A toy maker that moulds its own plastic and assembles by hand wants a walking, light-up toy robot for children of five and over. The child switches it on, and it walks forward over a smooth floor with swinging arms, flashing lights and sound until it is switched off. It needs no remote control. It carries an axe in one hand and a shield in the other, and the child can take both out.

Children will hold the robot's feet while it walks, twist its arms and drop it. It should survive this without adjustment. Parents change the cells, which must be a standard size sold everywhere. The robot is used indoors and dry.

About 100,000 are needed a year. Each moving side core in a mould costs the maker press time, so it wants few. There can be no soldering once the body is being closed.

| Need | Target or limit |
|---|---|
| Height | 300 mm, within 15 mm |
| Width with axe and shield | 240 mm at most |
| Mass with cells | 550 g at most |
| Supply | 4.5 V from replaceable dry cells, about 2 W when walking |
| Running time on one set | 2 h at least |
| Speed on a smooth floor | 30 mm/s at least |
| Arms set by hand | 50° forward and 50° back |
| Load in each hand | 10 g |
| Push or pull on a hand or foot | 20 N without damage |
| Feet held while walking | no damage |
| Safety | EN 71-1 and EN 62115; cell door opens only with a tool, and its fastener stays on the door |
| Cost ex works, without cells | €7 |

**Design reasoning**

## What walking asks of the drive

At the mass limit the robot weighs 0.55 × 9.81 = 5.4 N. The hard case is a foot that drags instead of rolling. With half the weight on it and a grip of 0.8, it resists with 2.2 N, and the standing foot pushes back as much.

## Shuffle, not step

A robot that lifts its feet must throw its weight over one foot at each step. At 300 mm tall on narrow feet, it would fall easily. I keep both feet on the floor. Each has two wheels that turn forward only, so the foot pushed back locks and the other rolls ahead.

A foot fixed to its leg would tilt with it. At 7.2° one of its wheels, 61 mm apart, would rise 61 × sin 7.2° = 7.6 mm. So each leg is a parallelogram, 104 mm long and 20 mm deep, with a link hidden inside, and the sole stays level.

Two cranks of 4 mm radius, half a turn apart, work in slots 32 mm above the hips. One turn moves the body 4 × 104 × 4/32 = 52 mm. A pawl lies on each wheel's 11 ratchet teeth by its own weight and needs no spring. A foot can roll back one tooth before it locks: π × 16/11 = 4.6 mm.

## One motor for legs and arms

The dragging foot asks 2 × 2.2 N × 104 × 4/32 = about 57 N mm at the crank. A small 130 motor gives about 0.7 mN m at 6,200 rpm on the 4.1 V that reach it.

- **Spur gears:** four stages, 8:32, 10:30, 10:32 and 10:34, make 131:1. At 0.9 a stage they deliver 0.7 × 131 × 0.66 = 60 N mm at 47 rpm.
- **Worm gear:** it saves wheels, but at an efficiency near 0.4 it gives only 37 N mm. It loses.

A second motor for the arms would add about 0.27 A, or 1.2 W, and break both the power and the cost aims. Instead, a post on top of each leg rocks a forked lever on the shoulder, which swings the arm about 9° each way.

## When a child holds on

**Feet held.** The last gear drives the crank shaft through six sloping ridges, pressed together by a 13 N spring. They slip at about 0.1 N m. The motor stalls at about 2.5 mN m, or 0.21 N m at the crank, so the clutch lets go first. At slip the last mesh carries 100/8.5 = 12 N. On a 2.8 mm face with a form factor of 0.3, that is 12/(2.8 × 0.5 × 0.3) = 29 MPa, under half of acetal's yield near 65 MPa; fatigue from repeated slips is to be tested. The motor also has its own resettable fuse of 0.35 A.

**Leg forced.** The rear hip pin meets the end of a slot at 7.7°, 0.5° past the crank's own stroke. A 20 N push at the ankle puts 20 × 104/20 = 104 N on the 3 mm pin, at the slot's middle 6.7 mm outside the gearbox. That is 104 × 6.7/2.65 = 263 MPa, which cold-worked wire should take. At the sole, 36 mm lower, the same push also loads the link with 20 × 36/20 = 36 N, which acts on the pin 19 mm outside the gearbox. The pin then reaches (104 × 6.7 + 36 × 19)/2.65 = about 520 MPa, at which C10C may bend. The front pin takes the reaction and is loaded about as much. So both pins are headed from 23MnB4, which has more carbon, and are hardened and tempered to a yield of 900 MPa, like a class 10.9 screw. This leaves a margin of 900/520 = 1.7 and costs one more process. A sideways push at the sole gives 20 × 140/2.65 = about 1,060 MPa if the front pin bears it alone. What the torso's slots take off it must be worked out, and the pin thickened if that is too little.

**Arm turned.** An O-ring in each lever grips the arm's journal and slips at about 0.13 N m. A 40 g arm with its centre 60 mm out needs 24 N mm, so it stays where it is put. Ribs in the torso stop it at 60° each way. A 20 N push at the fist, 89 mm from the shoulder, then loads the glued stop collar with 1.8 N m.

## Cells, door and wiring

All lamps, sound and motor together take about 0.47 A. AAA cells are lighter but hold roughly 0.7 Ah at this drain, which is 1.5 h. AA cells hold about 1.5 Ah, or 3.2 h. Three AA cells stand side by side in the back.

The door hooks in at the top and closes with one M2.5 screw. A clip on the screw's neck keeps it in the door.

Six lamps light the eyes, chest and shoulders. Lamp leads run through the hollow neck and arm journals; the legs have no wires. Seven keyed plugs join supply, switch, motor, speaker and the lamps of head and shoulders to the board, so the body closes without soldering. An eye on the gearbox and a comb in the back hold leads clear of the levers.

## Fitting the arms inside the width

The chest is 99 mm wide and the inner shoulder 19.5 mm deep, so the arm seams lie 70 mm from the middle. This leaves 1 mm beside the chest. The shoulders span 199 mm. With its peg near the middle, the shield would bring the total to 212 mm, but its inner edge would lie 34 mm from the robot's middle. The thigh reaches out to 48 mm, and would stop the arm about 7° behind its mid-stride position.

So the peg sits 17.5 mm nearer the shield's inner edge. That edge lies 52 mm out and passes the thigh with 3.6 mm to spare and the chest with 2.3 mm. The total is 99.5 + 130.1 = 230 mm. This holds with the top of the shield leaning 31° outward. The peg is round and does not fix this slant: about 20° further over, the shield's lower edge meets the thigh. With the arm raised, its farthest point, 75.1 mm from the peg, can turn straight out: 99.5 + 66.4 + 75.1 = 241 mm, 1 mm too wide. Upright, it stops the arm's swing back. A flat on peg and socket must fix the slant; the model has none yet.

## Pieces and how they are made

| Family | Material | Process | What it asks of the shape |
|---|---|---|---|
| Shells, feet, ankle discs, links, gearbox, trims, collars, axe, shield | ABS | injection moulding | 1 mm walls, 1.2 mm under screw heads, 1.5° draft on visible faces |
| Lenses | clear blue SAN | injection moulding | polished mould, cored pins for the eyes |
| Gears, clutch, cranks, levers, wheels, pawls | acetal | injection moulding | gates clear of running faces |
| Tyres | TPE | injection moulding | stretched over the rim |
| Shafts, pins, axles | steel C10C; 23MnB4 for the hip pins | cold heading; hip pins also hardened and tempered | heads or collars where a depth must be set |
| Springs, cell contacts | spring steel | coiling, stamping | contacts barbed to stay in their slots |
| Board | FR4 | etched | 44 × 32 mm |

ABS takes tapping screws, glue and paint. Limbs part left and right, torso and head front and back, so most moulds only open and close. Side cores remain for the foot's pin holes, the two fist sockets and the axe's peg.

The cost aim settles several choices. The drive turns in plain moulded holes, not metal bushes. Pins are headed from wire, not turned. One 2.6 × 8 screw serves 26 places. Silver pieces are separate, so they are sprayed whole without masks.

Motor, speaker, switch, lamps, O-rings, plugs and fasteners are bought.

## Building and opening it

1. Lens, trims, board and switch go into the chest.
2. Motor, hip pins, gears and clutch are laid in one gearbox half and closed with the other. The cranks are pressed on against opposite flats, so they cannot be out of step.
3. Each leg is closed round its link and hung on the hip pins, and this drive slides into the chest.
4. Each arm's fork slides over its post, and the journal swings into its bearing. The head follows.
5. The seven plugs are pushed in and the back is screwed on. Cells, door, axe and shield come last.

With the door off, four screws open the body for repair. Upper arms and fists are glued and are replaced whole.

## Check against the brief

| Target | Verdict |
|---|---|
| 100,000 a year | Served by moulded and headed pieces; line time not costed |
| Height | Met: about 302 mm with legs upright |
| Width | 230 mm as drawn, but 241 mm with the shield turned out: missed until the peg has a flat |
| Mass | Estimated at 430 to 500 g; to be weighed |
| 4.5 V, about 2 W | 2.1 W on new cells with everything on; to be tested |
| 2 h running | 3.2 h calculated to 0.8 V a cell, where the blue lamps are out; hours with light to be worked out from the cell's curve; to be tested |
| 30 mm/s | On new cells 41 mm/s without slip, 34 with a full tooth lost each stroke; to be tested. At 1.2 V a cell and equal load, 0.9 × 12,500/6 = 1,900 rpm less leaves 29 even without slip: missed, so a stronger motor and faster gearing are needed |
| Arms 50° each way | Right arm met: 60°. Left arm 60° only while the shield leans 31° outward and passes 3.6 mm beside the thigh; its round peg does not fix this slant, so this stays open until peg and socket have a flat |
| 10 g in each hand | Friction suffices: 24 + 0.01 × 9.81 × 89 = 33 of 130 N mm; accessories to be weighed, and their removal by a child to be tested |
| 20 N on hand or foot | At the sole, the hip pins reach about 520 of their 900 MPa by calculation; to be tested. At the hand, 1.8 N m on the glued collar is to be tested, as are sideways pushes on hand and foot, the foot's after the sum for its front pin |
| Feet held | Clutch and fuse provided; to be tested |
| Safety | Tool-opened door with captive screw; drop and other tests to be done |
| €7 | Not costed, which is due before release; served by one motor, moulded bearings, headed pins and one size of tapping screw |

Other weak spots are the thin margin for a dragging foot, 57 against 60 N mm before the arms take their share, and the clutch. Its slip moves between about 70 and 100 N mm as the friction on its ridges goes from 0.2 to 0.35. The arms' share must be worked out; if the load then nears 70 N mm, the clutch needs a stronger spring.

Besides the other tests that the table leaves open, two trials come before release:

1. Fit hardened sample pins and push each foot at the sole with 20 N.
2. Turn the left arm 50° back at every position of the legs, and measure the width with the shield in.

design.py (build123d, millimetres) builds the pieces and their assembly, and ends with product, the parts list, where each made piece names the folder of its shop programs. Its other words: bodies: what moves as one, the first standing still; joins: how the copies of a body hold; joints: a tree, each at 0 in the pose drawn; holds_by: the pair that keeps a setting, or hand, or load; stops: copies that meet at the end of a range; loops: pins that close a linkage; couples: gears, screws, belts and cables; followers: pushed along until they touch; rolls: how it runs on the floor; springs: their two ends; cables: drawn only; order: each copy with the way it comes from, and how far; show: about six seconds of the product at work; along: threaded on before the wire is fixed; yearly: how many are made in a year; spec: the ratings, loads, sizes and flows of such a product; turn: leaves its place by turning; drives: what moves each axis; tools: tool points with their payload. Part 1 of 4:

FILE: design.py
"""Walking light-up toy robot. It faces +y with its right side at +x, left foot ahead.

Every moulding is drawn as it lies in its mould: u across, v along and h along the pull, from the parting at h = 0.
On the front and rear shells u is the width and v the height over the floor; on limbs u points forward.
"""

import math
from functools import cache

from build123d import *


# ---- Mouldings ----
WALL = 1
FLOOR = 1.2  # under the head of a screw, and where a wall bears load
DRAFT = 1.5  # degrees, on faces that show
RIB_DRAFT = 0.6  # degrees, on ribs, bosses and wells
SHUT_OFF = 3  # degrees, on the edges of openings where the halves of the mould shut on each other
RIB = 0.9
CORNER_R, ROOT_R = 0.5, 0.25  # inside corners between walls, and the roots of ribs and bosses
GAP = 0.1  # between pieces that lie on each other
TIGHT = 0.04  # interference of a pressed peg
LEAD_IN = 0.4  # chamfer at the mouth of a hole
S = "smooth"  # marks a point that an outline passes without a corner

# Tapping screws 2.6 x 8, each at the floor of a well and in a boss of the other half
SCREW_D, SCREW_L = 2.6, 8
WELL_D, PILOT_D, BOSS_D, SCREW_HOLE_D = 5.6, 2.1, 5.2, 2.9
DOWEL_D, DOWEL_L = 2, 3  # pins that locate one half on the other
PEG_D, PEG_HOLE_D = 2.6, 2.66  # of trims and lenses
SLOT_PLAY = 0.3  # each way, in the slot that takes the far one of two pegs or dowels
OVERLAY_FROM = 3  # the mask ends this far short of the seam

# ---- Axes, all along x; places are (y, z) with the limbs hanging straight ----
LEG_X, ARM_X = 32, 70  # the seams of the limbs
LEG_L, LINK_BACK = 104, 20  # the parallelogram that keeps a sole level; the weight stays between its two pins
ANKLE = (15, 36)
HIP = (ANKLE[0], ANKLE[1] + LEG_L)
LINK_HIP, LINK_ANKLE = (HIP[0] - LINK_BACK, HIP[1]), (ANKLE[0] - LINK_BACK, ANKLE[1])
CRANK_R, CRANK_UP, POST_UP = 4, 32, 58  # the crank and the post that rocks the arm, over the hip
CRANK, POST = (HIP[0], HIP[1] + CRANK_UP), (HIP[0], HIP[1] + POST_UP)
STRIDE = math.degrees(math.atan(CRANK_R / CRANK_UP))  # each leg's swing with the crank pins level
LEG_SWING = math.degrees(math.asin(CRANK_R / CRANK_UP))  # and at its greatest
LEG_STOP = LEG_SWING + 0.5  # a leg that is forced meets the rear hip pin here, and spares the crank
SETTLE = LEG_L * (1 - math.cos(math.radians(STRIDE)))  # the body stands this much lower in mid-stride
SHOULDER = (0, 237)
ARM_POSE = {"right": 1, "left": -8}  # degrees forward
ARM_REACH = 60  # set by hand this far each way, to ribs in the torso
PIN_D, PIN_HOLE_D, PIN_BOSS_D, PIN_CHAMFER = 3, 3.1, 5.5, 0.4  # steel pins of hips and ankles

# ---- Torso ----
# Rows: height, half width, depth of the front, fullness of the front, fullness of the back
TORSO = ((153, 41, 35, 0.95, 1), (171, 41, 34.5, 0.95, 1), (180, 41, 35.5, 0.95, 1), (190, 42, 39, 0.97, 0.97), (203, 47, 42.5, 1, 0.8),
         (214, 49.5, 44, 1, 0.72), (228, 49.5, 45, 1, 0.72), (240, 49.5, 42.5, 1, 0.72), (247, 49, 38.5, 1, 0.74), (253, 47, 30, 1, 0.76))
CHEST = tuple((v, -w, w, h, k) for v, w, h, k, _ in TORSO)
BACK = tuple((v, -w, w, 62, k) for v, w, _, _, k in TORSO)
TORSO_BOTTOM, TORSO_TOP = TORSO[0][0], TORSO[-1][0]
BACK_H, SEAT_H = 39, 36  # the flat back, and the flat of the crotch under the cover's tab
BACK_EDGE = ((257, 0), (253, 34.5), (251.7, 37.5), (249.5, BACK_H))  # rounds the top of the back
CROTCH_HALF = 16.5
CROTCH = tuple((v, -CROTCH_HALF, CROTCH_HALF, h, k) for v, h, k in ((120, 30, 0.72), (135, 35.5, 0.9), (150, 38.5, 0.92), (159, 38.5, 0.9), (164, 37.5, 0.9)))
SEAT = tuple((v, -CROTCH_HALF, CROTCH_HALF, h, k) for v, h, k in ((120, 31, 0.72), (130, 37.5, 0.85), (140, 41, 0.9), (158, 42, 0.9)))
LUG = [(24, 248), (36, 248), (36, 262), (24, 262)]
LUG_STEP = [(27, 248), (40.5, 248), (35.5, 258), (27, 257.5)]
LUG_H, LUG_STEP_H = {"front": 7, "rear": 14}, {"front": 16, "rear": 22}
TORSO_SCREWS = [(-43, 215), (43, 215), (-31, 163), (31, 163)]  # the lower two lie under the cover
TORSO_JOINT = 16  # the rear wells reach this far into the front half
WELL_MOUTH_W, WELL_MOUTH_H = 4.8, 23.5  # the upper wells open through the flanks down to here, and leave no feather edge
NECK_DOWELS, CROTCH_DOWEL = [(-14.5, 250.3), (14.5, 250.3)], (0, 120.8)
TORSO_DOWELS = [*NECK_DOWELS, CROTCH_DOWEL]
LEG_LIP, LEG_LIP_W = 1, 1.5  # a wedge under the floor round each slot for a leg: how far it stands out at the seam, and how wide
KEEL, KEEL_H = [(5.5, 124), (2.2, 118.3)], 30  # under the crotch
NECK_HALF = 8  # the square stub of the neck
JOURNAL_D, JOURNAL_SEAT_D, JOURNAL_BORE, JOURNAL_DRAFT = 13, 11, 8.2, 1
JOURNAL_RIB_X, JOURNAL_RIB_UNDER = 40.3, 9.5  # the inner bearing of an arm, tied to the flank along its lower edge
JOURNAL_RIB_D = 12.9  # the bore of that bearing, where the draft has left the journal 12.6 across
JOURNAL_WEBS, JOURNAL_WEB_H = (30, 90, 150, 200, 270, 340), 10.5  # ribs behind the journal, inside the armour
VENTS, VENT_W, VENT_H = (188, 195), 1.1, 7  # two slits in the right flank; they widen toward the seam
SWITCH_V, SWITCH_FACE_X = 182, 39.4

CHEST_LENS = [(4, 229.5), (5, 228.5), (19, 236), (27, 237.5, S), (36.5, 238), (35.5, 231.5, S), (30, 223.5), (27, 223.5), (25.5, 221.5), (23, 223), (5, 212.5), (5, 209.5)]
CHEST_WINDOW = [(5, 226), (19, 233.5), (29, 235), (29, 227), (22, 225.5), (4, 215)]
CHEST_GEM = [(3.5, 228.5), (4.5, 226), (7.5, 228), (4.5, 218.5)]
CHEST_FACET = [(9.5, 229.3), (19, 234.5), (27, 236, S), (35, 236.5), (34, 231.5, S), (29.5, 225), (22.5, 224.7), (6, 215), (6, 218)]
CHEST_LENS_PEGS = [(-32.5, 233), (32.5, 233)]
TRIM = [(5.5, 230), (9, 239, S), (16, 244.5), (22, 246), (31, 250, S), (44.5, 251.5), (46, 248), (39.5, 238.5), (27, 238.2, S), (19, 236.7)]
TRIM_PANELS = ([(23, 240), (26, 245), (33, 247.7, S), (42, 248), (42.5, 246), (38.5, 240.5)], [(8.5, 233.5), (12, 239.5, S), (17.5, 243), (18.5, 238.5)])
TRIM_DIVIDER = [(19.6, 237.9), (21, 238.3), (21.5, 244.6), (19.8, 244)]
TRIM_PEGS = [(14.5, 238.5), (33, 243)]
INSERT = [(15, 205), (21, 205), (28, 208), (29.5, 212), (31.5, 213.5), (34, 211.5), (40, 212), (40, 198), (37, 192.5, S), (31, 190.5), (27, 193)]
INSERT_BARS = ([(23, 202.5), (25, 200), (37, 207), (37, 210)], [(27, 198), (29, 195.5), (37, 200.5), (37, 204)], [(30.5, 194.5), (32, 192.8), (36.5, 195.7), (36.5, 198.2)])
INSERT_PEGS = [(24, 201), (33, 204)]
PECTORAL = [(7.5, 213), (23, 222), (26, 220.5), (31, 222.5), (36.5, 230.5, S), (41.5, 237), (45, 230), (43, 215), (34.5, 212.7), (31.5, 214.7), (28.7, 212.7), (27.3, 208.7), (20.7, 205.8), (14, 205.8)]
PECTORAL_ROOM = [(10, 212.8), (23, 220.5), (26, 219), (32, 221.4), (38, 230), (41, 234), (43.2, 229.7), (41.6, 216.1), (34.7, 214.2), (31.4, 216.3), (27.6, 213.5), (26.2, 209.7), (20.4, 207.1), (14.6, 207.1)]
RIBCAGE = [(5.7, 209), (29, 187.5), (35, 187), (39.5, 191), (39.3, 194.3), (36.5, 191, S), (31, 189.7), (26.5, 192.4), (6.3, 212)]
STERNUM = [(2.3, 203), (3, 206), (5.5, 205.5), (10.7, 199), (10.7, 192), (8.5, 191), (6.5, 192.5)]
NAVEL, NAVEL_FIELD = [(1.7, 202), (5.7, 191), (4, 185.5)], [(0.7, 200.3), (4.3, 191), (3.1, 186.9)]
BELLY_PLATE = [(4, 183.5), (2.5, 171)]
BELLY_RIBS = ([(8.5, 188), (12.5, 191), (8.5, 171.5), (6, 170.5)], [(15, 194.5), (18, 192), (13.5, 174), (10.5, 172.5)], [(20.5, 190), (23.5, 187), (19.5, 177), (16.5, 175.5)])
BIB = [(11, 250.5), (0, 239.5)]
COLLAR = [(13.5, 251.5), (27, 251.5), (21.5, 247), (15.5, 245.3), (8.2, 239.5, S), (4.5, 231), (1, 231), (1, 237.5)]
HIP_PLATE = [(18.5, 155.5), (37, 166.5), (39, 162), (39, 155.5)]
BELT_BED = tuple((v, -43, 43, h, k) for v, h, k in ((119, 29.9, 0.6), (135, 35.9, 0.6), (150, 38.8, 0.62), (159, 38.9, 0.76), (165, 37.8, 0.86), (172, 36.2, 0.9), (180, 36.3, 0.9)))
BELT = [(0, 164.5), (25, 177.7), (29, 177), (34, 173), (36.3, 168.5), (17, 156), (16.7, 146), (9, 139, S), (4, 130), (2.2, 121.5)]
BELT_PANEL = [(9.6, 167.6), (25, 176.3), (28.5, 175.8), (33, 172.4), (34.8, 168.8), (16.7, 157.2)]
BELT_BARS = ([(17, 163.8), (17.7, 165.8), (29.5, 173), (30.5, 171.2)], [(18.7, 160), (19.1, 162), (31.7, 169.8), (32.5, 168.2)])
BUCKLE = [(0, 163.7), (7, 167.2), (10.8, 162.7), (15.2, 155.5), (15.2, 147), (7.3, 139.5, S), (0, 128.5)]
BUCKLE_RING = [(0, 157), (6.5, 154.5, S), (9, 149, S), (6, 143, S), (0, 139)]
BUCKLE_EYE = [(0, 155), (4.3, 149.5, S), (0, 142.5)]
BUCKLE_NOTCH = [(10.5, 161.3), (12.5, 155.3), (4.8, 158.2)]
BELT_WINDOW = [(0, 160.5), (12.5, 163), (12.5, 147), (4, 138)]  # in the shell under the plate
BELT_PEGS = [(-26, 169), (26, 169), (0, 134)]

# ---- Battery bay and cover ----
CELL_D, CELL_L = 14.3, 50.3  # AA (IEC LR6)
CELL_PITCH, CELL_V, CELL_H = 15, 210.5, 33.5
BAY_HALF, BAY_L, BAY_FLOOR = 22.6, 58.2, 26.2
CONTACT_T, CONTACT_W, CONTACT_H, CONTACT_SLOT, BARB = 0.3, 11, 12, 1, 0.3
TONGUE_W, TONGUE_ROOT, TONGUE_L, TONGUE_BEND, TONGUE_R = 3, 3, 1.3, 25, 1.5  # it meets a cell's button, or centres a spring
TONGUE_RISE = TONGUE_R * (1 - math.cos(math.radians(TONGUE_BEND))) + TONGUE_L * math.sin(math.radians(TONGUE_BEND))
TONGUE_SLIT, TONGUE_WINDOW, END_TONGUES, BRIDGE_TONGUES = 0.8, 3, (0,), (-CELL_PITCH / 2, CELL_PITCH / 2)
TAIL_W, TAIL_L = 2.4, 5
CELL_SPRING_D, CELL_SPRING_WIRE, CELL_SPRING_COILS, CELL_SPRING_FREE = 5.6, 0.5, 3, 8.5
CELL_SPRING_L = BAY_L - 2 * CONTACT_SLOT - TONGUE_RISE - CELL_L
SOUND_V, SOUND_SLOT = 165.5, (19, 6)
SPEAKER_FACE_H = 33.5
GRILLE_H, GRILLE, GRILLE_SLOTS, GRILLE_SLOT, GRILLE_PITCH = 35.5, (21, 11), 7, (1.6, 8.5), 2.7  # sunk behind the slot of the cover
COVER_HALF, COVER_BOTTOM, COVER_TOP = 38.5, 153.5, 246
COVER_SCREW_V = 142
# The cover's screw M2.5 has a neck, and a clip DIN 6799 on the neck keeps it in the cover
COVER_SCREW_L, COVER_NECK_D, COVER_NECK_L, COVER_SCREW_H = 10, 1.9, 6.5, SEAT_H + 2
NUT_SEAT_H, KEEPER_D, KEEPER_T = SEAT_H - 5, 4.5, 0.5
HOOK_U, HOOK_W, HOOK_L, HOOK_PLAY = 23, 7, 2.2, 0.45
COVER_SLIDE, COVER_SWING = HOOK_L + 0.1, 2.2  # it hooks in at the top, and its screw draws it shut through this angle
TAB = [(12.5, COVER_BOTTOM), (12.5, 132), (0, 130)]
TAB_H, POCKET = 42.5, [(10, 151.7), (10, 135), (0, 133.5)]
TAB_EYE = [(6.5, 152.5), (6.5, COVER_SCREW_V), (0, COVER_SCREW_V - 6.5, S)]
PANEL_H, PLATE_H = 43.5, 45.3
PANEL = [(0, 156.5), (14, 162.5), (33, 168), (35.5, 171), (35.5, 232), (24, 245), (13, 245), (10, 240)]
TANK_U, TANK_AXIS_H = 23.8, 36
TANK = [(179.5, 7.5), (180.5, 10.3), (183, 10.4), (183.7, 9.8), (184.5, 10.4), (186.7, 10.4), (187.5, 9.8), (188.3, 10.4), (190.5, 10.4), (194, 12.3), (229, 12.3), (230.5, 10.6), (241.5, 7.6)]
TANK_ROOM = [(181.3, 7), (182, 8.8), (191, 9.3), (194.4, 11.25), (228.5, 11.25), (229.9, 9.6), (239.5, 7.1)]
TANK_SLITS, TANK_SLIT_V = 5, 226.5
ENGINE = [(7, 231.5), (14.3, 225), (14.3, 208.5), (8.5, 204), (12, 199), (12, 192), (8.5, 187), (8, 181), (6, 173)]
ENGINE_ARM = [(3.5, 215.5), (9.7, 226), (12.3, 225), (9.7, 218), (9.3, 207.5), (6.5, 205.5), (7, 211.5)]
ENGINE_FIN = [(2.3, 233.5), (5, 234), (8.3, 229.5), (2.7, 218)]
ENGINE_BARB = [(0.7, 203.5), (4.5, 203.5), (4.5, 196.5), (8.3, 197), (4.5, 190), (4.5, 186), (8, 187.5), (0.7, 180.5)]
ENGINE_CLAW = [(2, 174), (4.7, 174), (6.3, 180), (4, 181)]
ENGINE_RAIL = [(10.7, 171.5), (14.5, 171.5), (14.5, 190), (10.7, 189)]
ENGINE_HUB, ENGINE_EYE = (0, 210), (9, 235.5)
COVER_PADS = ([(12.5, 154), (12.5, 162.5)], [(18.5, 154), (25.5, 154), (25.5, 167), (18.5, 165)], [(31, 154), (38, 154), (38, 229), (34, 229), (31, 170)])

# ---- Head ----
# Rows: height, half width, depth of the face, depth of the back
HEAD = ((256, 13.5, 19, 13), (259, 16.7, 21.5, 16), (265, 19.5, 23, 19.5), (273, 20, 21.5, 21.5), (279, 19.7, 23, 22.5), (285, 19.2, 26, 22),
        (291, 19, 24.5, 20.5), (296, 16, 19, 16.5), (299, 10.7, 12, 11), (300.7, 4.5, 5, 5))
FACE = tuple((v, -w, w, h, 0.68) for v, w, h, _ in HEAD)
NAPE = tuple((v, -w, w, h, 0.64) for v, w, _, h in HEAD)
NECK = {side: tuple((v, -12.3, 12.3, h, 0.56) for v in (TORSO_TOP + GAP, 257, 261)) for side, h in (("front", 16.5), ("rear", 12))}
EAR, EAR_H = [(15, 265), (23.5, 265), (25, 267), (25.5, 276), (15, 278)], 9.5
EAR_LOBE, EAR_LOBE_H = [(15, 259), (19.5, 263), (22.3, 272), (22, 280), (20, 285), (15, 286)], 7.5
EAR_RIDGES = (269, 273)
HEAD_SCREW, HEAD_JOINT = (0, 290.5), 7
HEAD_DOWELS = [(-15, 265), (15, 265)]
HEAD_LAMP_V = 263
NAPE_BAND = [(11, 283), (15.3, 280), (14.5, 274.5), (9, 271.5)]
NAPE_PLATE = [(8.5, 272.5), (4.5, 265)]
NAPE_RIB = [(4, 299), (5.5, 288.5), (9.5, 286), (9.5, 282)]
NAPE_WING = [(7.5, 297), (15.5, 294.5), (16.5, 290.5), (11, 289.5)]
NAPE_JAW = [(10, 270.5), (16.5, 274), (17.5, 266), (13.5, 259.5), (9, 261)]
BROW = [(9.3, 296), (15, 293.5), (17, 288.5), (14, 281), (5, 281)]
EYE, EYE_D, EYE_HOLE_D = (8.4, 275.5), 6.4, 6.54
EYE_BAR_H, EYE_TIP_H = 14.2, 22.3
MASK = [(8.3, 303), (8, 294, S), (2.9, 280.2), (13.3, 280.4), (13.2, 271.3), (15.8, 271.3), (15.8, 265), (13.7, 265), (13.3, 261), (9.5, 257), (8, 258.5), (4.5, 256.7), (3, 257.7)]
MASK_CHEEK = [(4.5, 270.7), (15.2, 270.7), (15.2, 265.7), (9, 268.3), (4.5, 268)]
MASK_GILL = [(5, 264.5), (8.5, 267), (11.5, 264.5), (8, 260.7)]
MASK_GILL_FIELD, EYE_RING_D = [(7, 264.2), (8.5, 265.4), (9.8, 264.2), (8.2, 262.5)], 8.8
MASK_NOSE = [(1.3, 275), (3.7, 269), (4, 267)]
MASK_KEEL = [(3.2, 291.5), (2.7, 285, S), (0, 277.5)]
MASK_MOUTH = (0, 262.5)
CREST, CREST_H = [(3.5, 291), (3.5, 300.3)], 27
MASK_PEGS, MASK_LAND_H = [(0, 266), (0, 283)], 17

# ---- Arms ----
SHOULDER_R, SHOULDER_BOTTOM = 25, 212.5
SHOULDER_IN, SHOULDER_OUT = 19.5, 13
SHOULDER_SCREW, SHOULDER_DOWEL = (-17, 241), (14, 227.5)
SHOULDER_LAMP, LEAD_GRIP_U = (13, 240), 5  # a rib of both halves pinches the lamp's leads
LENS_FROM, LENS_TO = -28, 84  # degrees round the shoulder, from straight ahead
LENS_PULL = (LENS_FROM + LENS_TO) / 2
LENS_T, LENS_WINDOW_HALF, LENS_WINDOW_L = 1.1, 7.5, 30
UPPER_ARM_U = 1.5
UPPER_ARM = [(15, 224), (15.2, 202), (13.3, 197.5), (12.7, 184.5), (9, 177), (5, 173.5)]
UPPER_ARM_PLATE, UPPER_ARM_PLATE_H = [(10.7, 211.7), (10.7, 202), (6.5, 197.5), (5, 192.5)], 0.7
UPPER_ARM_SIDES = {"outer": (11.4, -0.02), "inner": (17, 0.17)}  # depth at the shoulder, and its fall toward the elbow
ARM_WAY_SPREAD = 0.5  # the openings for the upper arm are this much wider at the seam, so that their edges lean
ARM_PEG_D, ELBOW_PEG, ELBOW_BOSS_D, ELBOW_PAD_D = 4.2, (UPPER_ARM_U, 180), 6.4, 19
ARM_PEGS = {side: [(UPPER_ARM_U + u, v) for u in (-7.5, 7.5)] for side, v in (("outer", 220.5), ("inner", 218))}
ELBOW_RIBS = (176.5, 182.8)  # across the upper arm, where the forearm bears on it
UPPER_ARM_DOWELS = [(UPPER_ARM_U, 209), (UPPER_ARM_U, 189)]
ELBOW, FOREARM_DIP, FOREARM_OUT = (-3, 175), 12, 3  # the forearm stands a little further out
# The forearm and fist have v along them from the elbow, and u downward
FOREARM = ((-10, -5, 5, 9.5, 0.7), (-6.5, -9.5, 9, 13.5, 0.7), (2, -12.5, 12.5, 15.7, 0.7), (14, -16, 14, 16.3, 0.7), (26, -16.3, 14.3, 16, 0.68), (36, -15, 14.5, 14.7, 0.64), (41, -14.3, 14.3, 14.3, 0.62))
WRIST = FOREARM[-1][0]
ELBOW_SEAT_V = -6.8  # the elbow's end is solid up to here, as a seat for the upper arm
ELBOW_RIM, ELBOW_RIM_T = (-20, -1.5, -12, 19), 1.6  # the wall is thicker round the opening for the upper arm
FOREARM_SCREW, FOREARM_DOWEL = (0, 30), (10.2, 12)
FOREARM_PANEL = [(-4, 4), (-4.5, 24), (0, 28), (6, 27), (6, 6)]
FOREARM_GUARD = [(-20, 15), (-20, 33), (-6.5, 33), (-6.5, 18), (-10, 15)]
FIST = [(8, WRIST + GAP), (12.3, 45, S), (13, 52), (12.6, 64)]
FIST_OUT, FIST_IN = 10.5, 14.5
FINGER_PITCH, KNUCKLE_V, FINGER_TIP_V = 6.4, 56.5, 65.3
TENON_HALF, TENON_T = 6, 3
FIST_DOWELS = [(7.5, 50), (-7.5, 46.5)]
FIST_TOP = 13.8
# The pegs of axe and shield are tapers without a shoulder, which seat themselves whatever the mould's tolerance
GRIP_D, GRIP_H, GRIP_L, GRIP_TAPER = {"right": 7.5, "left": 9}, {"right": 5, "left": 6.6}, 9.5, 2
AXE_V, AXE_LIFT, SHIELD_TIP = 55, 1.5, 6  # the shield's peg leans down by this angle
AXE = [(0, 35.5), (2, 33), (4.5, 34), (8, 30.5), (10.5, 25.5), (16, 25), (17.5, 32), (21, 34), (24.3, 27, S), (25.2, 20, S), (23, 12.5, S), (19, 9.5), (17, 15), (12, 13), (12.5, 4), (7, 3.5), (7, 0)]
AXE_RELIEFS = ([(1, 20), (2, 27, S), (4.7, 32.3), (7, 29.5), (7.5, 23)], [(5, 17), (10, 23.5), (18.5, 23.5), (18.5, 17), (10.5, 14)], [(6, 12), (10.7, 11.5), (11, 5.3), (6, 5)])
SHIELD_DOME = tuple((v, -52, 52, h, 0.42) for v, h in ((-60, 2.7), (-30, 9.5), (0, 13), (30, 9.7), (56, 2.9)))
SHIELD = [(0, 38), (7, 34.5), (9, 42, S), (14.5, 46), (17.5, 37.5), (23, 41), (26.5, 28), (32, 31), (33, 20), (37, 20), (36, -4, S), (27, -17.5), (21.5, -25), (21, -33), (14, -43.5, S), (7, -51), (6, -43), (2, -45), (0, -42.5)]
SHIELD_ROOM = [(0, 36.2), (8, 32.4), (10.5, 40), (13.8, 42.5), (16.7, 34.8), (22, 37.8), (25.6, 25.3), (30.8, 27.7), (31.6, 18.2), (35.2, 18), (34.4, -3.6), (25.7, -16.6), (19.8, -24.5), (19.3, -32.4), (8.2, -47), (7.4, -40.7), (0, -40.5)]
SHIELD_FLAMES = ([(14.3, 43.5), (16.5, 35), (21, 20, S), (27.3, -2, S), (26.3, -14), (24.9, -14), (24.3, -3, S), (18, 17, S), (11, 33), (10.5, 40)],
                 [(22.8, 38.5), (25.3, 26.5), (31, 6, S), (30.3, -10), (29, -10), (28.8, 1, S), (23.5, 19, S), (19, 35)],
                 [(31.3, 28.5), (32.3, 19), (35, 4, S), (34.2, -3), (33, -3), (32.4, 6, S), (27.7, 25)])
SHIELD_EYE = [(17.5, 14), (22.5, 2, S), (23.5, -9), (17, -1)]
SHIELD_JAW = [(12.5, -13), (17, -5), (23, -13), (20, -24.5), (19.5, -32.5), (8, -48), (11.5, -30)]
SHIELD_BOSS, SHIELD_FIELD = [(0, 24), (8, 19), (8.5, 5), (11.5, -3), (0, -18)], [(0, 19), (5.5, 16), (6, 4.7), (8, -2.7), (3, -11.5)]
SHIELD_BROW, SHIELD_DIMPLE = [(0, 26), (9.7, 20.3), (11.3, 22.5), (0, 29.5)], (17, -14.5)
SHIELD_GEM = [(1.2, 16), (4.3, 4), (2, -5), (1.6, -12.5)]
SHIELD_NOSE = [(0, -18.7), (5.5, -21), (0, -32.5)]
SHIELD_RIM = 3
SHIELD_SOCKET, SHIELD_ROLL = (-8.5, -25.5), 31  # where it sits on the fist, far enough out to pass beside the thigh, and its turn about the peg

# Friction lever and collar on an arm's journal
LEVER_X, LEVER_BORE_L, LEVER_HUB_L, LEVER_T, LEVER_D = 30, 4.5, 10, 2.5, 17
POST_D, POST_TIP_L = 3.8, 2  # the tip keeps the fork on when the arm is pulled aside in its play
RING_D, RING_CORD, RING_GROOVE_D, RING_GROOVE_W = 10.5, 1.5, 13.25, 1.8  # O-ring, squeezed by a fifth; it slips at about 0.13 N m
COLLAR_D, COLLAR_T, COLLAR_AF = 15, 4, 9.8
STOP_LUGS = ((11, 12), (5, 14))  # width and reach of the lower and the upper lug; both stop at once, so that the journal is not levered in its bearings
STOP_RIB_X, STOP_RIB_STEPS = 27.5, (9, 13, 14, 16.5)  # from the seam: tip of the wedge, ends of its lower and upper flank, and of its brace

# ---- Legs ----
# Rows: height, rear, front, depth, fullness
THIGH = ((76, -9.5, 24.5, 11.8, 0.85), (97, -10.5, 25.5, 12.3, 0.85), (115, -12.7, 26.3, 13.4, 0.85), (122, -16, 27, 13.9, 0.85), (135, -17.7, 27, 13.9, 0.85), (143.5, -16, 26, 12.7, 0.85), (149, -11, 23, 9, 0.85))
THIGH_CUT = [(-25, 80), (18, 80), (19.5, 90.5), (32, 94), (32, 160), (-25, 160)]  # its end inside the shin
HIP_BLOCK, HIP_BLOCK_H = [(-11.5, 121), (23.5, 121), (24.6, 143), (24.2, 148), (-8, 148), (-11.5, 144)], 14.8
HIP_WHEEL, HIP_WHEEL_R, HIP_WHEEL_H, HIP_SPOKE_H = (5, 127), 11, 16.3, 1.5
THIGH_SCREWS = [(-13.3, 131), (5.5, 86.5)]  # the lower one lies inside the shin
THIGH_DOWELS = [(21, 129), (19.5, 103)]
THIGH_PLATES = ([(-4, 104), (13, 105), (14, 118), (-5, 118)], [(15, 117), (23, 121), (23, 135), (17.5, 135)])
THIGH_RIDGES = (99.5, 102.5)
THIGH_RIB = [(3.3, 142), (3, 131), (0.6, 124)]  # on its front, in (h, v)
TONGUE_HALF, TONGUE_T = 7, 2.5
CRANK_PIN_D = 4
STOP_SLOT_W, STOP_BOSS_L = 3.6, 5  # the slot in which the rear hip pin swings
KNEE_PEGS = [(-3, 87), (14, 87)]
SHIN = ((23, -24, 44, 29.7, 0.62), (33, -23.3, 43, 27.5, 0.65), (45, -22.5, 41, 23, 0.7), (58, -19, 35.5, 19.5, 0.72), (73, -14.5, 31, 17, 0.78), (82, -13.5, 29.7, 16, 0.82), (97, -12.3, 27.7, 14.2, 0.85), (110, -13.9, 28, 14.9, 0.85))
SHIN_CUT = [(-30, 40.7), (-12, 36.8, S), (3.2, 27.3), (10, 24.7, S), (17.7, 27.2), (32.3, 40.3), (50, 48), (50, 96), (22, 93.4), (10, 95.5, S), (-4, 96), (-30, 111)]
SHIN_SCREWS = [(25.2, 86), (-13.7, 60)]
SHIN_DOWELS = [(31.5, 54), (-16, 48)]
# On its front and back, in (h, v)
KNEECAP = [(-1.1, 107.2), (1, 107.2), (5, 102, S), (7.7, 90), (5.5, 78, S), (-1.1, 68)]
SHIN_FRONT = ((0.7, [(0, 60.5), (7.5, 60), (10, 39)]), (1.4, [(3.7, 77), (4.4, 58), (2.2, 52), (0, 51)]))
SHIN_BACK = ((0.7, [(0, 72.5), (8.7, 72), (12, 47), (8.5, 42.5), (0, 42)]), (1.2, [(0, 71.7), (4.5, 71.4), (5.9, 60), (0, 60)]), (1.7, [(0, 60.5), (6, 60.5), (7.5, 48), (5.3, 44.5), (0, 44)]))
SHIN_CALF = [(-20, 105), (-5, 99), (10, 88, S), (19, 76), (14, 77.3), (1, 77.3), (-20, 74.5)]
SHIN_CALF_ROOM = [(-20, 109), (-5.7, 97.7), (8, 88, S), (15.3, 78.6), (1, 78.6), (-20, 75.8)]
CHEVRON, CHEVRONS, CHEVRON_PITCH = [(0, 67.3), (5.6, 69.7), (5.6, 70.7), (0, 68.3)], 3, 2.5  # over the disc
SHIN_HEM = [(-11, 42.3), (0.5, 33.7), (7, 30.8), (13.5, 31.5), (26, 40.5), (35, 46.8)]  # the ridge along the skirt
SHIN_PLATES = ([(15, 84), (23, 76), (31, 63), (29, 59), (23, 60, S), (18, 70)], [(24, 56), (29.5, 56), (32.5, 47), (26.5, 44)])
DISC, DISC_D, DISC_SEAT_H, DISC_LEAN, DISC_T = (9, 52), 28, 20.3, 0.27, 5.5  # lean: fall of the seat per mm of height
DISC_PEG_D = 5
SPOKES = 6

# ---- Feet: u across, v forward, h over the rim ----
SOLE_Z, SOLE_T = 1.5, 0.9
FOOT = tuple((v, -w, w, h, k) for v, w, h, k in ((-5, 23, 30, 0.85), (6, 25.2, 32, 0.85), (18, 25.3, 33.5, 0.84), (33, 22.5, 34, 0.8), (45, 19.7, 28, 0.8), (56, 16.3, 21, 0.82), (63.5, 13.5, 15.5, 0.84)))
HEEL_BLOCK = (([(26.3, 2), (25.5, -24), (19, -35.5)], 0), ([(25.2, 1.4), (24.2, -23.3), (18, -33.7)], 22), ([(21, 0), (20.7, -22.5), (16, -30.5)], 31.5))
# The hump about the ankle that fills the mouth of the shin
INSTEP = (([(13, -13.9), (18.2, -7), (18.2, 27), (13, 33.9)], 0), ([(12, -13.3), (17.5, -6.5), (17.5, 26.5), (12, 33.3)], 31), ([(10.8, -10), (16.5, -3.5), (16.5, 23.5), (10.8, 30)], 40),
          ([(9, -4.5), (13.5, 0.5), (13.5, 19.5), (9, 24.5)], 46))
HEEL = (([(17.5, -28), (18.5, -38), (14.5, -43.5)], 0), ([(17, -28), (17.8, -37.5), (13.5, -42.8)], 11.5), ([(14, -28), (14, -36), (11, -39.5)], 15.5))
HEEL_CAP = (([(13.5, -28), (13.5, -37), (9.5, -42)], 0), ([(12, -28), (11.7, -36), (8, -40.5)], 20), ([(9, -28), (8.5, -33.5), (6, -36)], 26))
TOE_CAP = (([(10.7, 58), (10.5, 64.5), (7.5, 67)], 0), ([(9, 58), (8.7, 64), (6, 66.3)], 10.5), ([(7, 58), (6.7, 62), (5, 63.5)], 15))
TOE_PANEL, TOE_PANEL_ROOM = [(10, 35), (7, 56)], [(8.9, 36), (6.1, 55)]
FOOT_PODS = ([(-4, 9), (13, 12), (19, 22), (17, 34), (-4, 35)], [(-4, 38.3), (16.5, 38.6), (15, 42.6), (-4, 43.2)], [(-4, 46.4), (14, 46.7), (11.5, 51), (-4, 52.5)])  # in (h, v)
FOOT_CHEEK = (([(18, -23.5), (26.7, -22), (27.4, -4), (18, -1)], 0), ([(18, -21.5), (25.7, -20), (26.3, -7), (18, -4)], 19), ([(18, -19), (23.7, -18), (24.3, -9), (18, -7)], 22.5))
SOLE_SCREWS, SOLE_JOINT, SOLE_PILOT_H = [(17.5, 20), (-17.5, -12)], 12, 27
SOLE_RESTS = ((0, 66.2), (0, -42.7), (-19.2, 44.5), (19.2, 44.5), (-24.5, 20), (26.2, -12))  # ribs of the rim behind the sole's edge
SOLE_REST_L = 2.6
AXLES, WHEEL_R, AXLE_D, AXLE_L = (43, -18), 8, 2, 14
RIM_D, TYRE_W, RATCHET_R, RATCHET_ROOT, RATCHET_W, RATCHET_TEETH = 12, 6, 5.5, 4.5, 3.4, 11
CHEEK_X, PAWL_BACK, PAWL_ANGLE = 5.2, 11, 135
PAWL_LIFT = 18  # a rib of the foot stops it here; it clears a tooth at 8, and would fall over at 56
LINK_W, LINK_T, LINK_PLAY = 6.5, 3, 0.25
THIGH_GUIDES, SHIN_GUIDE = (131, 98), 67  # ribs at these heights keep the link from buckling; the top one is a fork that holds its eye in line
ANKLE_PAD_X, LINK_PAD_X, LINK_CHEEK_T = 18, 17.5, 1.5  # flats of the foot about its two pins, and its cheeks beside the link
INSTEP_WINDOW, INSTEP_SILL = (3.5, 21), 39.5  # the top of the hump is open inside the shin
ANKLE_PIN_L, LINK_PIN_L, HIP_PIN_L = 48, 22, 72
LINK_PIN_HEAD, HIP_PIN_COLLAR = (5, 1), (4.4, 1.2)  # across and high
HIP_PIN_POINT = 0.8  # it finds the eye of the link

# ---- Gearbox; u forward, v up, h toward the right ----
MODULE, SHIFT, BACKLASH = 0.5, 0.3, 0.05
STAGES = ((8, 32), (10, 30), (10, 32), (10, 34))  # pinion and wheel, from the motor to the crank
RATIO = math.prod(wheel / pinion for pinion, wheel in STAGES)
GEAR_W, GEAR_STEP, PINION_W, FIRST_GEAR_X = 2, 2.5, 5.2, 4.2
MOTOR, MOTOR_FACE_X = (CRANK[0] - 22, 176), 8.5
MOTOR_D, MOTOR_FLATS, MOTOR_L, MOTOR_BOSS_D, MOTOR_SHAFT_L = 20.1, 15.1, 25, 6.1, 9  # size 130
MOTOR_PINION_L, MOTOR_PINION_FLOOR = 7.9, 0.8  # it is pressed on until the shaft meets the floor of its bore
THIRD_GEAR_ANGLE = 110  # from the crank
SHAFT_D, SHAFT_L = 2, 22
BOX_HALF, BOX_BOTTOM, BOX_TOP, BOX_FRONT, BOX_REAR = 13, HIP[1] - 3.3, 199, 26.5, -19
BOX_FOOT, CRADLE_TOP = (LINK_HIP[0] - 3.3, HIP[0] + 3.3), 16
BOX = [(BOX_FOOT[0], BOX_BOTTOM + 2), (BOX_FOOT[0] + 2, BOX_BOTTOM), (BOX_FOOT[1] - 2, BOX_BOTTOM), (BOX_FOOT[1], BOX_BOTTOM + 2), (BOX_FOOT[1], 157), (BOX_FRONT, 165), (BOX_FRONT, BOX_TOP),
       (BOX_REAR + 6, BOX_TOP), (BOX_REAR, BOX_TOP - 6), (BOX_REAR, 165), (BOX_FOOT[0], 154)]
BOX_SCREWS, BOX_DOWELS = [(20, 192.5), (-3, 160.5), (5, 146)], [(24, 183), (11, 157.5)]
LEAD_CLIP, LEAD_CLIP_D = (-10, BOX_TOP + 4), 4  # an eye on top that keeps the leads of motor and switch behind the tongues and forks
# The clutch: a disc is pressed on the crank shaft, and a spring between the shaft's collar and the output gear holds the gear on its ridges.
# The gear slides on a round sleeve, and no force leaves the shaft. It lets go at about 0.1 N m, under half of what stalls the motor.
CLUTCH_X, OUTPUT_W = -2.4, 2.8  # gear and disc meet here
GATE_POCKET_R, GATE_POCKET_D, GATE_POCKET_DEPTH = 5.9, 2, 0.6  # in the back of the gear; the scar of the gate lies sunk in it
CLUTCH_R, CLUTCH_T, CLUTCH_SLEEVE_D, CLUTCH_LIFT = 6.5, 1.2, 6, 0.9
CLUTCH_TEETH, CLUTCH_TOOTH, CLUTCH_FLANK = 6, 0.6, 35
SPRING_D, SPRING_WIRE, SPRING_COILS, SPRING_FREE, SPRING_L, SPRING_SEAT = 7.7, 0.7, 2, 8.3, 4.6, 1.2
CRANK_SHAFT_D, CRANK_FLAT, CRANK_COLLAR = 4, 1, (7.6, 1)  # a flat at each end, this far from the axis
CRANK_COLLAR_X = CLUTCH_X - OUTPUT_W + SPRING_SEAT - SPRING_L
BEARING_D, BEARING_X = 4.1, CRANK_COLLAR[1] - CRANK_COLLAR_X + 0.2  # the shaft runs in a boss of each half, from here outward
CRANK_X, CRANK_T, CRANK_DISC_R = 13.2, 3.6, 6.5

# ---- Electrics ----
BOARD_W, BOARD_H, BOARD_T, BOARD_CORNER, BOARD_V, BOARD_Y = 44, 32, 1, 2, 225, 30
BOARD_SCREWS, BOARD_HOLE_D = [(-17, -12), (17, -12)], 2.9
BOARD_LAMPS = [(-16, 4), (0, -5), (16, 4)]
BOARD_SOCKETS = {"supply": (-8, -12), "motor": (0, -12), "switch": (8, -12), "speaker": (-17, -3.2), "head": (0, 12.8), "left": (-16, 12.8), "right": (16, 12.8)}
SOCKET_PITCH, SOCKET_HOLE_D, SOCKET_H, MATED_H = 2, 0.75, 6, 8  # JST PH, two poles
SOCKET, SOCKET_WALL, SOCKET_FLOOR, SOCKET_KEY = (-2.95, 2.95, -2.8, 1.7), 0.55, 1.15, 1.2
LAMP_PITCH, LAMP_HOLE_D = 2.54, 0.9
LAMP_D, LAMP_FLANGE_D = 5, 5.8  # T-1 3/4
SWITCH_L, SWITCH_W, SWITCH_H, SWITCH_TRAVEL, SWITCH_KNOB = 12.7, 6.9, 8, 4, (4, 3, 7.5)
SWITCH_SEAT_L, SWITCH_PLAY = 4, 0.15  # a rib of each half of the torso holds the case of the switch by its side
SPEAKER_D, SPEAKER_H, SPEAKER_RIM, SPEAKER_GASKET, SPEAKER_TRAY, SPEAKER_FLOOR, SPEAKER_CUP = 28, 5, 2, 0.6, 2.6, 22, 13.5
WIRE_D = 0.9
LEAD_COMB, LEAD_COMB_V, LEAD_COMB_H = (-20.5, -17.7, -14.9), 203, 21  # slots in a rib behind the bay, for the leads of speaker and cells


# ---- Outlines ----
def tan(degrees):
    return math.tan(math.radians(degrees))


def polar(centre, r, degrees):
    return (centre[0] + r * math.cos(math.radians(degrees)), centre[1] + r * math.sin(math.radians(degrees)))


def bearing(a, b):
    return math.degrees(math.atan2(b[1] - a[1], b[0] - a[0]))


def flipped(outline):
    return [(-p[0], *p[1:]) for p in reversed(outline)]


def both(half):
    """A symmetric outline from its right half."""
    return half + flipped([p for p in half if p[0]])


def pairs(*outlines):
    return [side for outline in outlines for side in (outline, flipped(outline))]


def moved(outline, du, dv=0):
    return [(p[0] + du, p[1] + dv, *p[2:]) for p in outline]


def rect(u0, u1, v0, v1):
    return [(u0, v0), (u1, v0), (u1, v1), (u0, v1)]


def slot(u, v0, v1, width):
    """An upright slot with round ends about v0 and v1."""
    r = width / 2
    return [(u + r, v0), (u + r, v1), (u, v1 + r, S), (u - r, v1), (u - r, v0), (u, v0 - r, S)]


def cross_slot(at, width):
    """A slot along u that takes a peg at that place."""
    return [(u, v, *mark) for v, u, *mark in slot(at[1], at[0] - SLOT_PLAY, at[0] + SLOT_PLAY, width)]


def disc(centre, r):
    return [(*polar(centre, r, a), S) for a in range(0, 360, 45)]


def hexagon(across_flats):
    return [polar((0, 0), across_flats / math.sqrt(3), a) for a in range(0, 360, 60)]


def inset(outline, d):
    """The outline with every side moved inward by d."""
    count = len(outline)
    turn = math.copysign(1, sum(outline[i - 1][0] * p[1] - p[0] * outline[i - 1][1] for i, p in enumerate(outline)))
    out = []
    for i, p in enumerate(outline):
        a, b = (polar((0, 0), turn, bearing(*side) + 90) for side in ((outline[i - 1], p), (p, outline[(i + 1) % count])))
        mitre = d / max(1 + a[0] * b[0] + a[1] * b[1], 0.15)
        out.append((p[0] + mitre * (a[0] + b[0]), p[1] + mitre * (a[1] + b[1]), *p[2:]))
    return out


def sides(outline, h):
    """The edges of an outline at h, which is a height or a function of v."""
    points = [Vector(p[0], p[1], h(p[1]) if callable(h) else h) for p in outline]
    corners = [i for i, p in enumerate(outline) if len(p) == 2]
    if not corners:
        return [Edge.make_spline(points, periodic=True)]
    runs = [(points * 2)[a : b + 1] for a, b in zip(corners, corners[1:] + [corners[0] + len(points)])]
    return [Edge.make_line(*run) if len(run) == 2 else Edge.make_three_point_arc(*run) if len(run) == 3 else Edge.make_spline(run) for run in runs]


def ring(outline, h):
    return Wire(sides(outline, h))


# ---- Drafted solids ----
def flank(low, high):
    """The face between two edges: flat if they lie in one plane, and ruled if not."""
    a, b, c, d = low @ 0, low @ 1, high @ 1, high @ 0
    if low.geom_type == GeomType.LINE and abs((b - a).cross(d - a).normalized().dot(c - a)) < 1e-8:
        return Face(Wire.make_polygon([a, b, c, d]))
    return Face.make_surface_from_curves(low, high)


def stack(*levels):
    """A solid through (outline, h) levels."""
    edges = [sides(outline, h) for outline, h in levels]
    flanks = [flank(*pair) for low, high in zip(edges, edges[1:]) for pair in zip(low, high)]
    return Solid(Shell([Face(Wire(edges[0])), *flanks, Face(Wire(edges[-1]))]))


def prism(outline, h0, h1, draft=0):
    """True to the outline at h0, and narrower by the draft toward h1; wider, if the draft is negative."""
    if not draft:
        return Solid.extrude(Face(ring(outline, h0)), (0, 0, h1 - h0))
    return stack((outline, h0), (inset(outline, abs(h1 - h0) * tan(draft)), h1))


def cone(at, d, h0, h1, draft=0):
    """The same for a circle of diameter d."""
    plane = Plane((*at, h0), x_dir=(0.6, 0.8, 0), z_dir=(0, 0, h1 - h0))
    length = abs(h1 - h0)
    return Solid.make_cone(d / 2, d / 2 - length * tan(draft), length, plane) if draft else Solid.make_cylinder(d / 2, length, plane)


def rod(start, way, d, length):
    return Solid.make_cylinder(d / 2, length, Plane(start, z_dir=way))


def lead_in(at, d, h, way):
    """The chamfer of a hole that has its mouth at h and runs that way from it."""
    return cone(at, d + 2 * LEAD_IN + 0.1, h - way * 0.05, h + way * (LEAD_IN + 0.1), 45)


def root(grow):
    """Bodies begin a little under the parting, each at a depth of its own."""
    return -2 + 0.3 * grow


def mound(levels, grow=0):
    """A body that rises from the parting through levels, larger all round by grow."""
    return stack(*[(inset(outline, -grow), h + grow if h else root(grow)) for outline, h in levels])


def pad(outline, h, edge=0.6, grow=0):
    """A mound with drafted sides and a bevelled top edge."""
    side = (h - edge) * tan(DRAFT)
    return mound(((outline, 0), (inset(outline, side), h - edge), (inset(outline, side + edge), h)), grow)


def union(*solids):
    return solids[0].fuse(*solids[1:]) if solids[1:] else solids[0]


def trimmed(solid, outline):
    """Cut to an outline seen along the pull."""
    return solid & prism(outline, -3, 60, SHUT_OFF)


def under(h=0):
    return Solid.make_box(600, 800, 100, Plane((-300, -300, h - 100)))


# ---- Radii inside the shells, made on the hollow before it is taken out ----
def corners(room, edges, least=40):
    """Those of a hollow's edges, over the parting, where its walls turn by more than that angle."""
    meetings = {edge: [] for edge in edges if (edge @ 0.5).Z > 0.01}
    for face in room.faces():
        for edge in face.edges():
            if edge in meetings:
                meetings[edge].append((face.normal_at(edge @ 0.5), edge % 0.5))
    turns = {edge: pair for edge, pair in meetings.items() if len(pair) == 2}
    return [edge for edge, ((a, along), (b, _)) in turns.items() if a.get_angle(b) > least and a.cross(b).dot(along) > 0]


def coved(room, least=40, over=0):
    """The hollow with a radius in the corners between its walls, over that height."""
    return room.solid().fillet(CORNER_R, corners(room, [edge for edge in room.edges() if (edge @ 0.5).Z > over], least))


def root_edges(room, fitting):
    return corners(room, [edge for edge in room.edges() if fitting.is_inside(edge @ 0.5, 0.001)])

def rooted(room, *fittings):
    """The hollow less these ribs and bosses, each with a radius at its root."""
    for fitting in fittings:
        room = (room - fitting).solid()
        room = room.fillet(ROOT_R, root_edges(room, fitting))
    return room


# ---- Sculpted skins: rows of (v, from u, to u, depth, fullness) ----
@cache
def slopes(rows):
    """How fast each size changes at each row; not at all where it turns back."""
    chords = [[(q - p) / (b[0] - a[0]) for p, q in zip(a, b)] for a, b in zip(rows, rows[1:])]
    return [[2 * p * q / (p + q) if p * q > 0 else 0 for p, q in zip(a, b)] for a, b in zip(chords[:1] + chords, chords + chords[-1:])]


def eased(rows, v):
    """The row at v, on curves that pass through the given rows and never overshoot them."""
    v = min(max(v, rows[0][0]), rows[-1][0])
    i = max(k for k in range(len(rows) - 1) if rows[k][0] <= v)
    step = rows[i + 1][0] - rows[i][0]
    t = (v - rows[i][0]) / step
    ends = zip(*rows[i : i + 2], *slopes(rows)[i : i + 2])
    return [a + t * t * (3 - 2 * t) * (b - a) + step * t * (1 - t) * ((1 - t) * p - t * q) for a, b, p, q in ends][1:]


@cache
def section(rows, v, grow):
    """The row at v of the skin that lies grow outside the given one."""
    near = [(eased(rows, v + grow * math.sin(a / 8)), grow * math.cos(a / 8)) for a in range(-12, 13)]
    most = max if grow > 0 else min
    return -most(r - row[0] for row, r in near), most(row[1] + r for row, r in near), most(row[2] + r for row, r in near), eased(rows, v)[3]


def arch(rows, v, grow, t):
    """The point (u, h) of a section, from t = -1 at one foot over its crown at 0 to the other foot at 1."""
    u0, u1, h, full = section(rows, v, grow)
    s, base = abs(t), root(grow)
    out, up = (3 * a * (1 - a) ** 2 * full + 3 * a * a * (1 - a) + a**3 for a in (s, 1 - s))
    rise = base + (h - base) * up
    return (u0 + u1) / 2 + math.copysign(out, t) * ((u1 - u0) / 2 - rise * tan(DRAFT)), rise


def height(rows, u, v, grow=0):
    lo, hi = -1, 1
    for _ in range(14):
        lo, hi = ((lo + hi) / 2, hi) if arch(rows, v, grow, (lo + hi) / 2)[0] < u else (lo, (lo + hi) / 2)
    return arch(rows, v, grow, lo)[1]


@cache
def skin(rows, grow=0, lean=DRAFT):
    """The smooth half body through rows; its flat ends lean in by that angle."""
    fine = [rows[0][0] - grow + (rows[-1][0] - rows[0][0] + 2 * grow) * i / 200 for i in range(201)]
    run = [0]
    for a, b in zip(fine, fine[1:]):
        run.append(run[-1] + math.hypot(b - a, max(abs(p - q) for p, q in zip(section(rows, a, grow)[:3], section(rows, b, grow)))))
    count, arches = 3 * len(rows), []
    for i in range(count + 1):
        v = min(zip(run, fine), key=lambda pair: abs(pair[0] - run[-1] * i / count))[1]
        shear = tan(lean) * (1 - 2 * i / count)
        arches.append([(u, v + shear * h, h) for u, h in (arch(rows, v, grow, k / 8) for k in range(-8, 9))])
    dome = Face.make_surface_from_array_of_points(arches, tol=0.02, min_deg=3, max_deg=3)
    rim = sorted(dome.edges(), key=lambda edge: (edge @ 0.5).Z)
    feet, ends = rim[:2], rim[2:]
    sills = [Edge.make_line(end @ 0, end @ 1) for end in ends]
    return Solid(Shell([dome, Face(Wire(feet + sills)), *[Face(Wire(pair)) for pair in zip(ends, sills)]]))


def stamps(rows, rise, outlines, bevel=0.5):
    """Drafted prisms that pass through the skin from under it to over rise."""
    out = []
    for outline in outlines:
        spots = [(p[0] + (q[0] - p[0]) * t, p[1] + (q[1] - p[1]) * t) for p in outline for q in outline for t in (0, 0.5)]
        low = min(height(rows, *p) for p in set(spots)) - 1.7
        high = max(height(rows, *p, rise) for p in set(spots)) + 1.7
        low, spread = low if low > 2 else -1.1, max(bevel, (high - low) * tan(1))
        out.append(stack((inset(outline, -spread * 0.6), low), (inset(outline, spread * 0.4), high)))
    return out


def relief(rows, rise, *outlines, lean=DRAFT):
    """Plates that follow the skin and stand rise above it."""
    return [plate for stamp in stamps(rows, rise, outlines) for plate in (skin(rows, rise, lean) & stamp).solids()]


def sunk(rows, level, *outlines):
    """What is cut from a plate to leave fields that lie level above the skin."""
    tops = [height(rows, *outline[0][:2]) for outline in outlines]
    return [stack((inset(outline, 0.13), h - 12), (inset(outline, -0.13), h + 12)) - skin(rows, level) - under(1) for outline, h in zip(outlines, tops)]


def pocket(rows, rise, outline, grow=0, lean=DRAFT):
    """The hollow behind a plate, which keeps the wall even."""
    return skin(rows, rise - WALL + grow, lean) & prism(inset(outline, -grow), -3, 55, RIB_DRAFT)


def end_stamp(outline):
    """A prism through the front of a limb; its outline is in (h, v)."""
    return Plane.ZY * prism(outline, -ANKLE[0], -70)


def end_relief(rows, rise, way, outline):
    """A plate with bevelled edges where the skin meets the parting, toward +u (1) or -u (-1); its outline is in (h, v)."""
    lo, hi = min(p[1] for p in outline), max(p[1] for p in outline)
    u0, u1 = (eased(rows, v)[way > 0] for v in (lo, hi))

    def level(out):
        return lambda v: -u0 - (u1 - u0) * (v - lo) / (hi - lo) - way * out

    return skin(rows, rise) & Plane.ZY * stack((inset(outline, -2.6), level(-8)), (inset(outline, 1), level(3)))


def overlay(rows, thickness, outline):
    """The blank of a trim or lens that lies on the skin; the skin itself is still to be taken out of it."""
    return skin(rows, GAP + thickness) & prism(outline, OVERLAY_FROM, 60)


# ---- Fastenings of half shells ----
def sleeve(at, joint=0, top=70):
    """The wall round a screw well."""
    return cone(at, WELL_D + 2 * RIB, joint, top, -RIB_DRAFT)


def well(at, joint=0, grow=0):
    return cone(at, WELL_D + 2 * grow, joint + FLOOR - grow, 70, -RIB_DRAFT)


def screw_way(at, joint=0):
    return union(well(at, joint), cone(at, SCREW_HOLE_D, joint - 1, joint + 2))


def boss(at, joint=0, d=BOSS_D):
    return cone(at, d, joint, 70, -RIB_DRAFT)


def pilot(at, joint, floor):
    return cone(at, PILOT_D + 0.1, joint - 1, floor, RIB_DRAFT)


def dowel_boss(at, with_hole):
    return boss(at, d=DOWEL_D + (2 * RIB if with_hole else RIB))


def dowel(at):
    stem, tip = DOWEL_D - GAP, LEAD_IN - DOWEL_L
    return union(cone(at, stem, 0, tip, 1), cone(at, stem + 2 * tip * tan(1), tip, -DOWEL_L, 40))


def dowel_hole(at, floor=DOWEL_L + 4):
    return cone(at, DOWEL_D, 0, floor, RIB_DRAFT)


def rib(u0, u1, v0, v1, tip=0, top=70):
    return prism(rect(u0, u1, v0, v1), tip, top, -RIB_DRAFT)


def notch(u0, u1, v0, v1, h, draft=RIB_DRAFT):
    """An opening in a wall from the parting up to h, where it has these sizes."""
    return prism(rect(u0, u1, v0, v1), h, -4, -draft)


def flare(u0, u1, v0, v1):
    """The lead-in of such an opening."""
    return prism(rect(u0, u1, v0, v1), 2 * LEAD_IN, -0.1, -35)


def lamp_cradle(at, way):
    """The rib that holds a lamp by its flange at the parting, and the bed in it."""
    place = Pos(*at) * Rot(0, 0, way)
    bed = union(rod((-3, 0, 0), (1, 0, 0), LAMP_D + GAP, 8), rod((-0.05, 0, 0), (1, 0, 0), LAMP_FLANGE_D + GAP, 1.1))
    return place * rib(-1.1, 2.1, -4.3, 4.3), place * bed


# ---- Torso ----
def lugs(side, grow):
    return [pad(o, h[side], grow=grow) for outline, h in ((LUG, LUG_H), (LUG_STEP, LUG_STEP_H)) for o in pairs(outline)]


def chest_blocks(grow):
    return [skin(CHEST, grow), skin(CROTCH, grow), *lugs("front", grow)]


def back_blocks(grow):
    flat = mound([(rect(-60, 60, 100, v), h) for v, h in BACK_EDGE], grow)
    return [skin(BACK, grow) & flat, skin(SEAT, grow) & under(SEAT_H + grow), *lugs("rear", grow)]


def back_body(grow):
    return union(*back_blocks(grow))


TONGUE_X = LEG_X - HIP_BLOCK_H
LEG_SLOT, LEG_SLOT_H = (TONGUE_X - 0.3, TONGUE_X + TONGUE_T + 0.3), HIP[0] + TONGUE_HALF + 3.5


def leg_wedges(u0, u1, top, draft):
    """A block on each side, true to u0 and u1 at its top. Its underside is the leaning face of the lip round a leg's slot."""
    def level(h):
        out = (top - h) * tan(draft)
        return rect(u0 - out, u1 + out, TORSO_BOTTOM - LEG_LIP + h * tan(SHUT_OFF), TORSO_BOTTOM + 3.5 + out)

    return [stack((low, -1), (high, top)) for low, high in zip(pairs(level(-1)), pairs(level(top)))]


def torso_openings(side):
    """Ways through the rim for neck, journals, hip pins, leg tongues and switch."""
    left, pin = (1, HIP[0]) if side == "front" else (-1, -LINK_HIP[0])
    knob, seat = sorted((left * (SWITCH_FACE_X - 1), left * 45)), PIN_D / 2 + GAP
    end = seat * (1 - tan(SHUT_OFF))  # the pin's way is a wedge, as wide as its seat where the pin lies
    pin_way = (-CROTCH_HALF - 0.5, CROTCH_HALF + 0.5, HIP[1] - end, HIP[1] + end)
    flank_bores = [rod((u, SHOULDER[1], 0), (1, 0, 0), JOURNAL_D + 0.2, 10) for u in (-55, 45)]
    journal_way = union(rod((-50, SHOULDER[1], 0), (1, 0, 0), JOURNAL_RIB_D, 100), *flank_bores) & notch(-52, 52, SHOULDER[1] - JOURNAL_D, SHOULDER[1] + JOURNAL_D, JOURNAL_D, SHUT_OFF)
    ways = [notch(-NECK_HALF - GAP, NECK_HALF + GAP, TORSO_TOP - 3, TORSO_TOP + 2, NECK_HALF + GAP, SHUT_OFF), journal_way, notch(*pin_way, pin + seat, SHUT_OFF),
            notch(*knob, SWITCH_V - SWITCH_TRAVEL - 0.5, SWITCH_V + SWITCH_TRAVEL + 0.5, SWITCH_KNOB[1] / 2 + 0.5, SHUT_OFF)]
    if side == "front":
        return ways + leg_wedges(*LEG_SLOT, LEG_SLOT_H, RIB_DRAFT) + leg_wedges(*LEG_SLOT, 2 * LEAD_IN, 35)
    return ways + [flare(*pin_way), *[notch(36, 50, v - VENT_W / 2, v + VENT_W / 2, VENT_H, SHUT_OFF) for v in VENTS]]


def stop_ribs(top):
    """Each ends in a wedge, with a flank for either lug of an arm's collar."""
    (tip, lower_end, _, brace_end), lean = STOP_RIB_STEPS, 90 - ARM_REACH
    lower, upper = (w / 2 / math.cos(math.radians(lean)) for w, _ in STOP_LUGS)

    def level(h):
        out = (h - tip) * tan(RIB_DRAFT)
        low = SHOULDER[1] + lower - min(h, lower_end) * tan(lean) - max(h - lower_end, 0) * tan(RIB_DRAFT)
        high = SHOULDER[1] - upper + h * tan(lean) if h < brace_end else top + out
        return [(o, h) for o in pairs(rect(STOP_RIB_X - out, STOP_RIB_X + WALL + out, low, high))]

    return [stack(*levels) for levels in zip(*[level(h) for h in (*STOP_RIB_STEPS, 70)])]
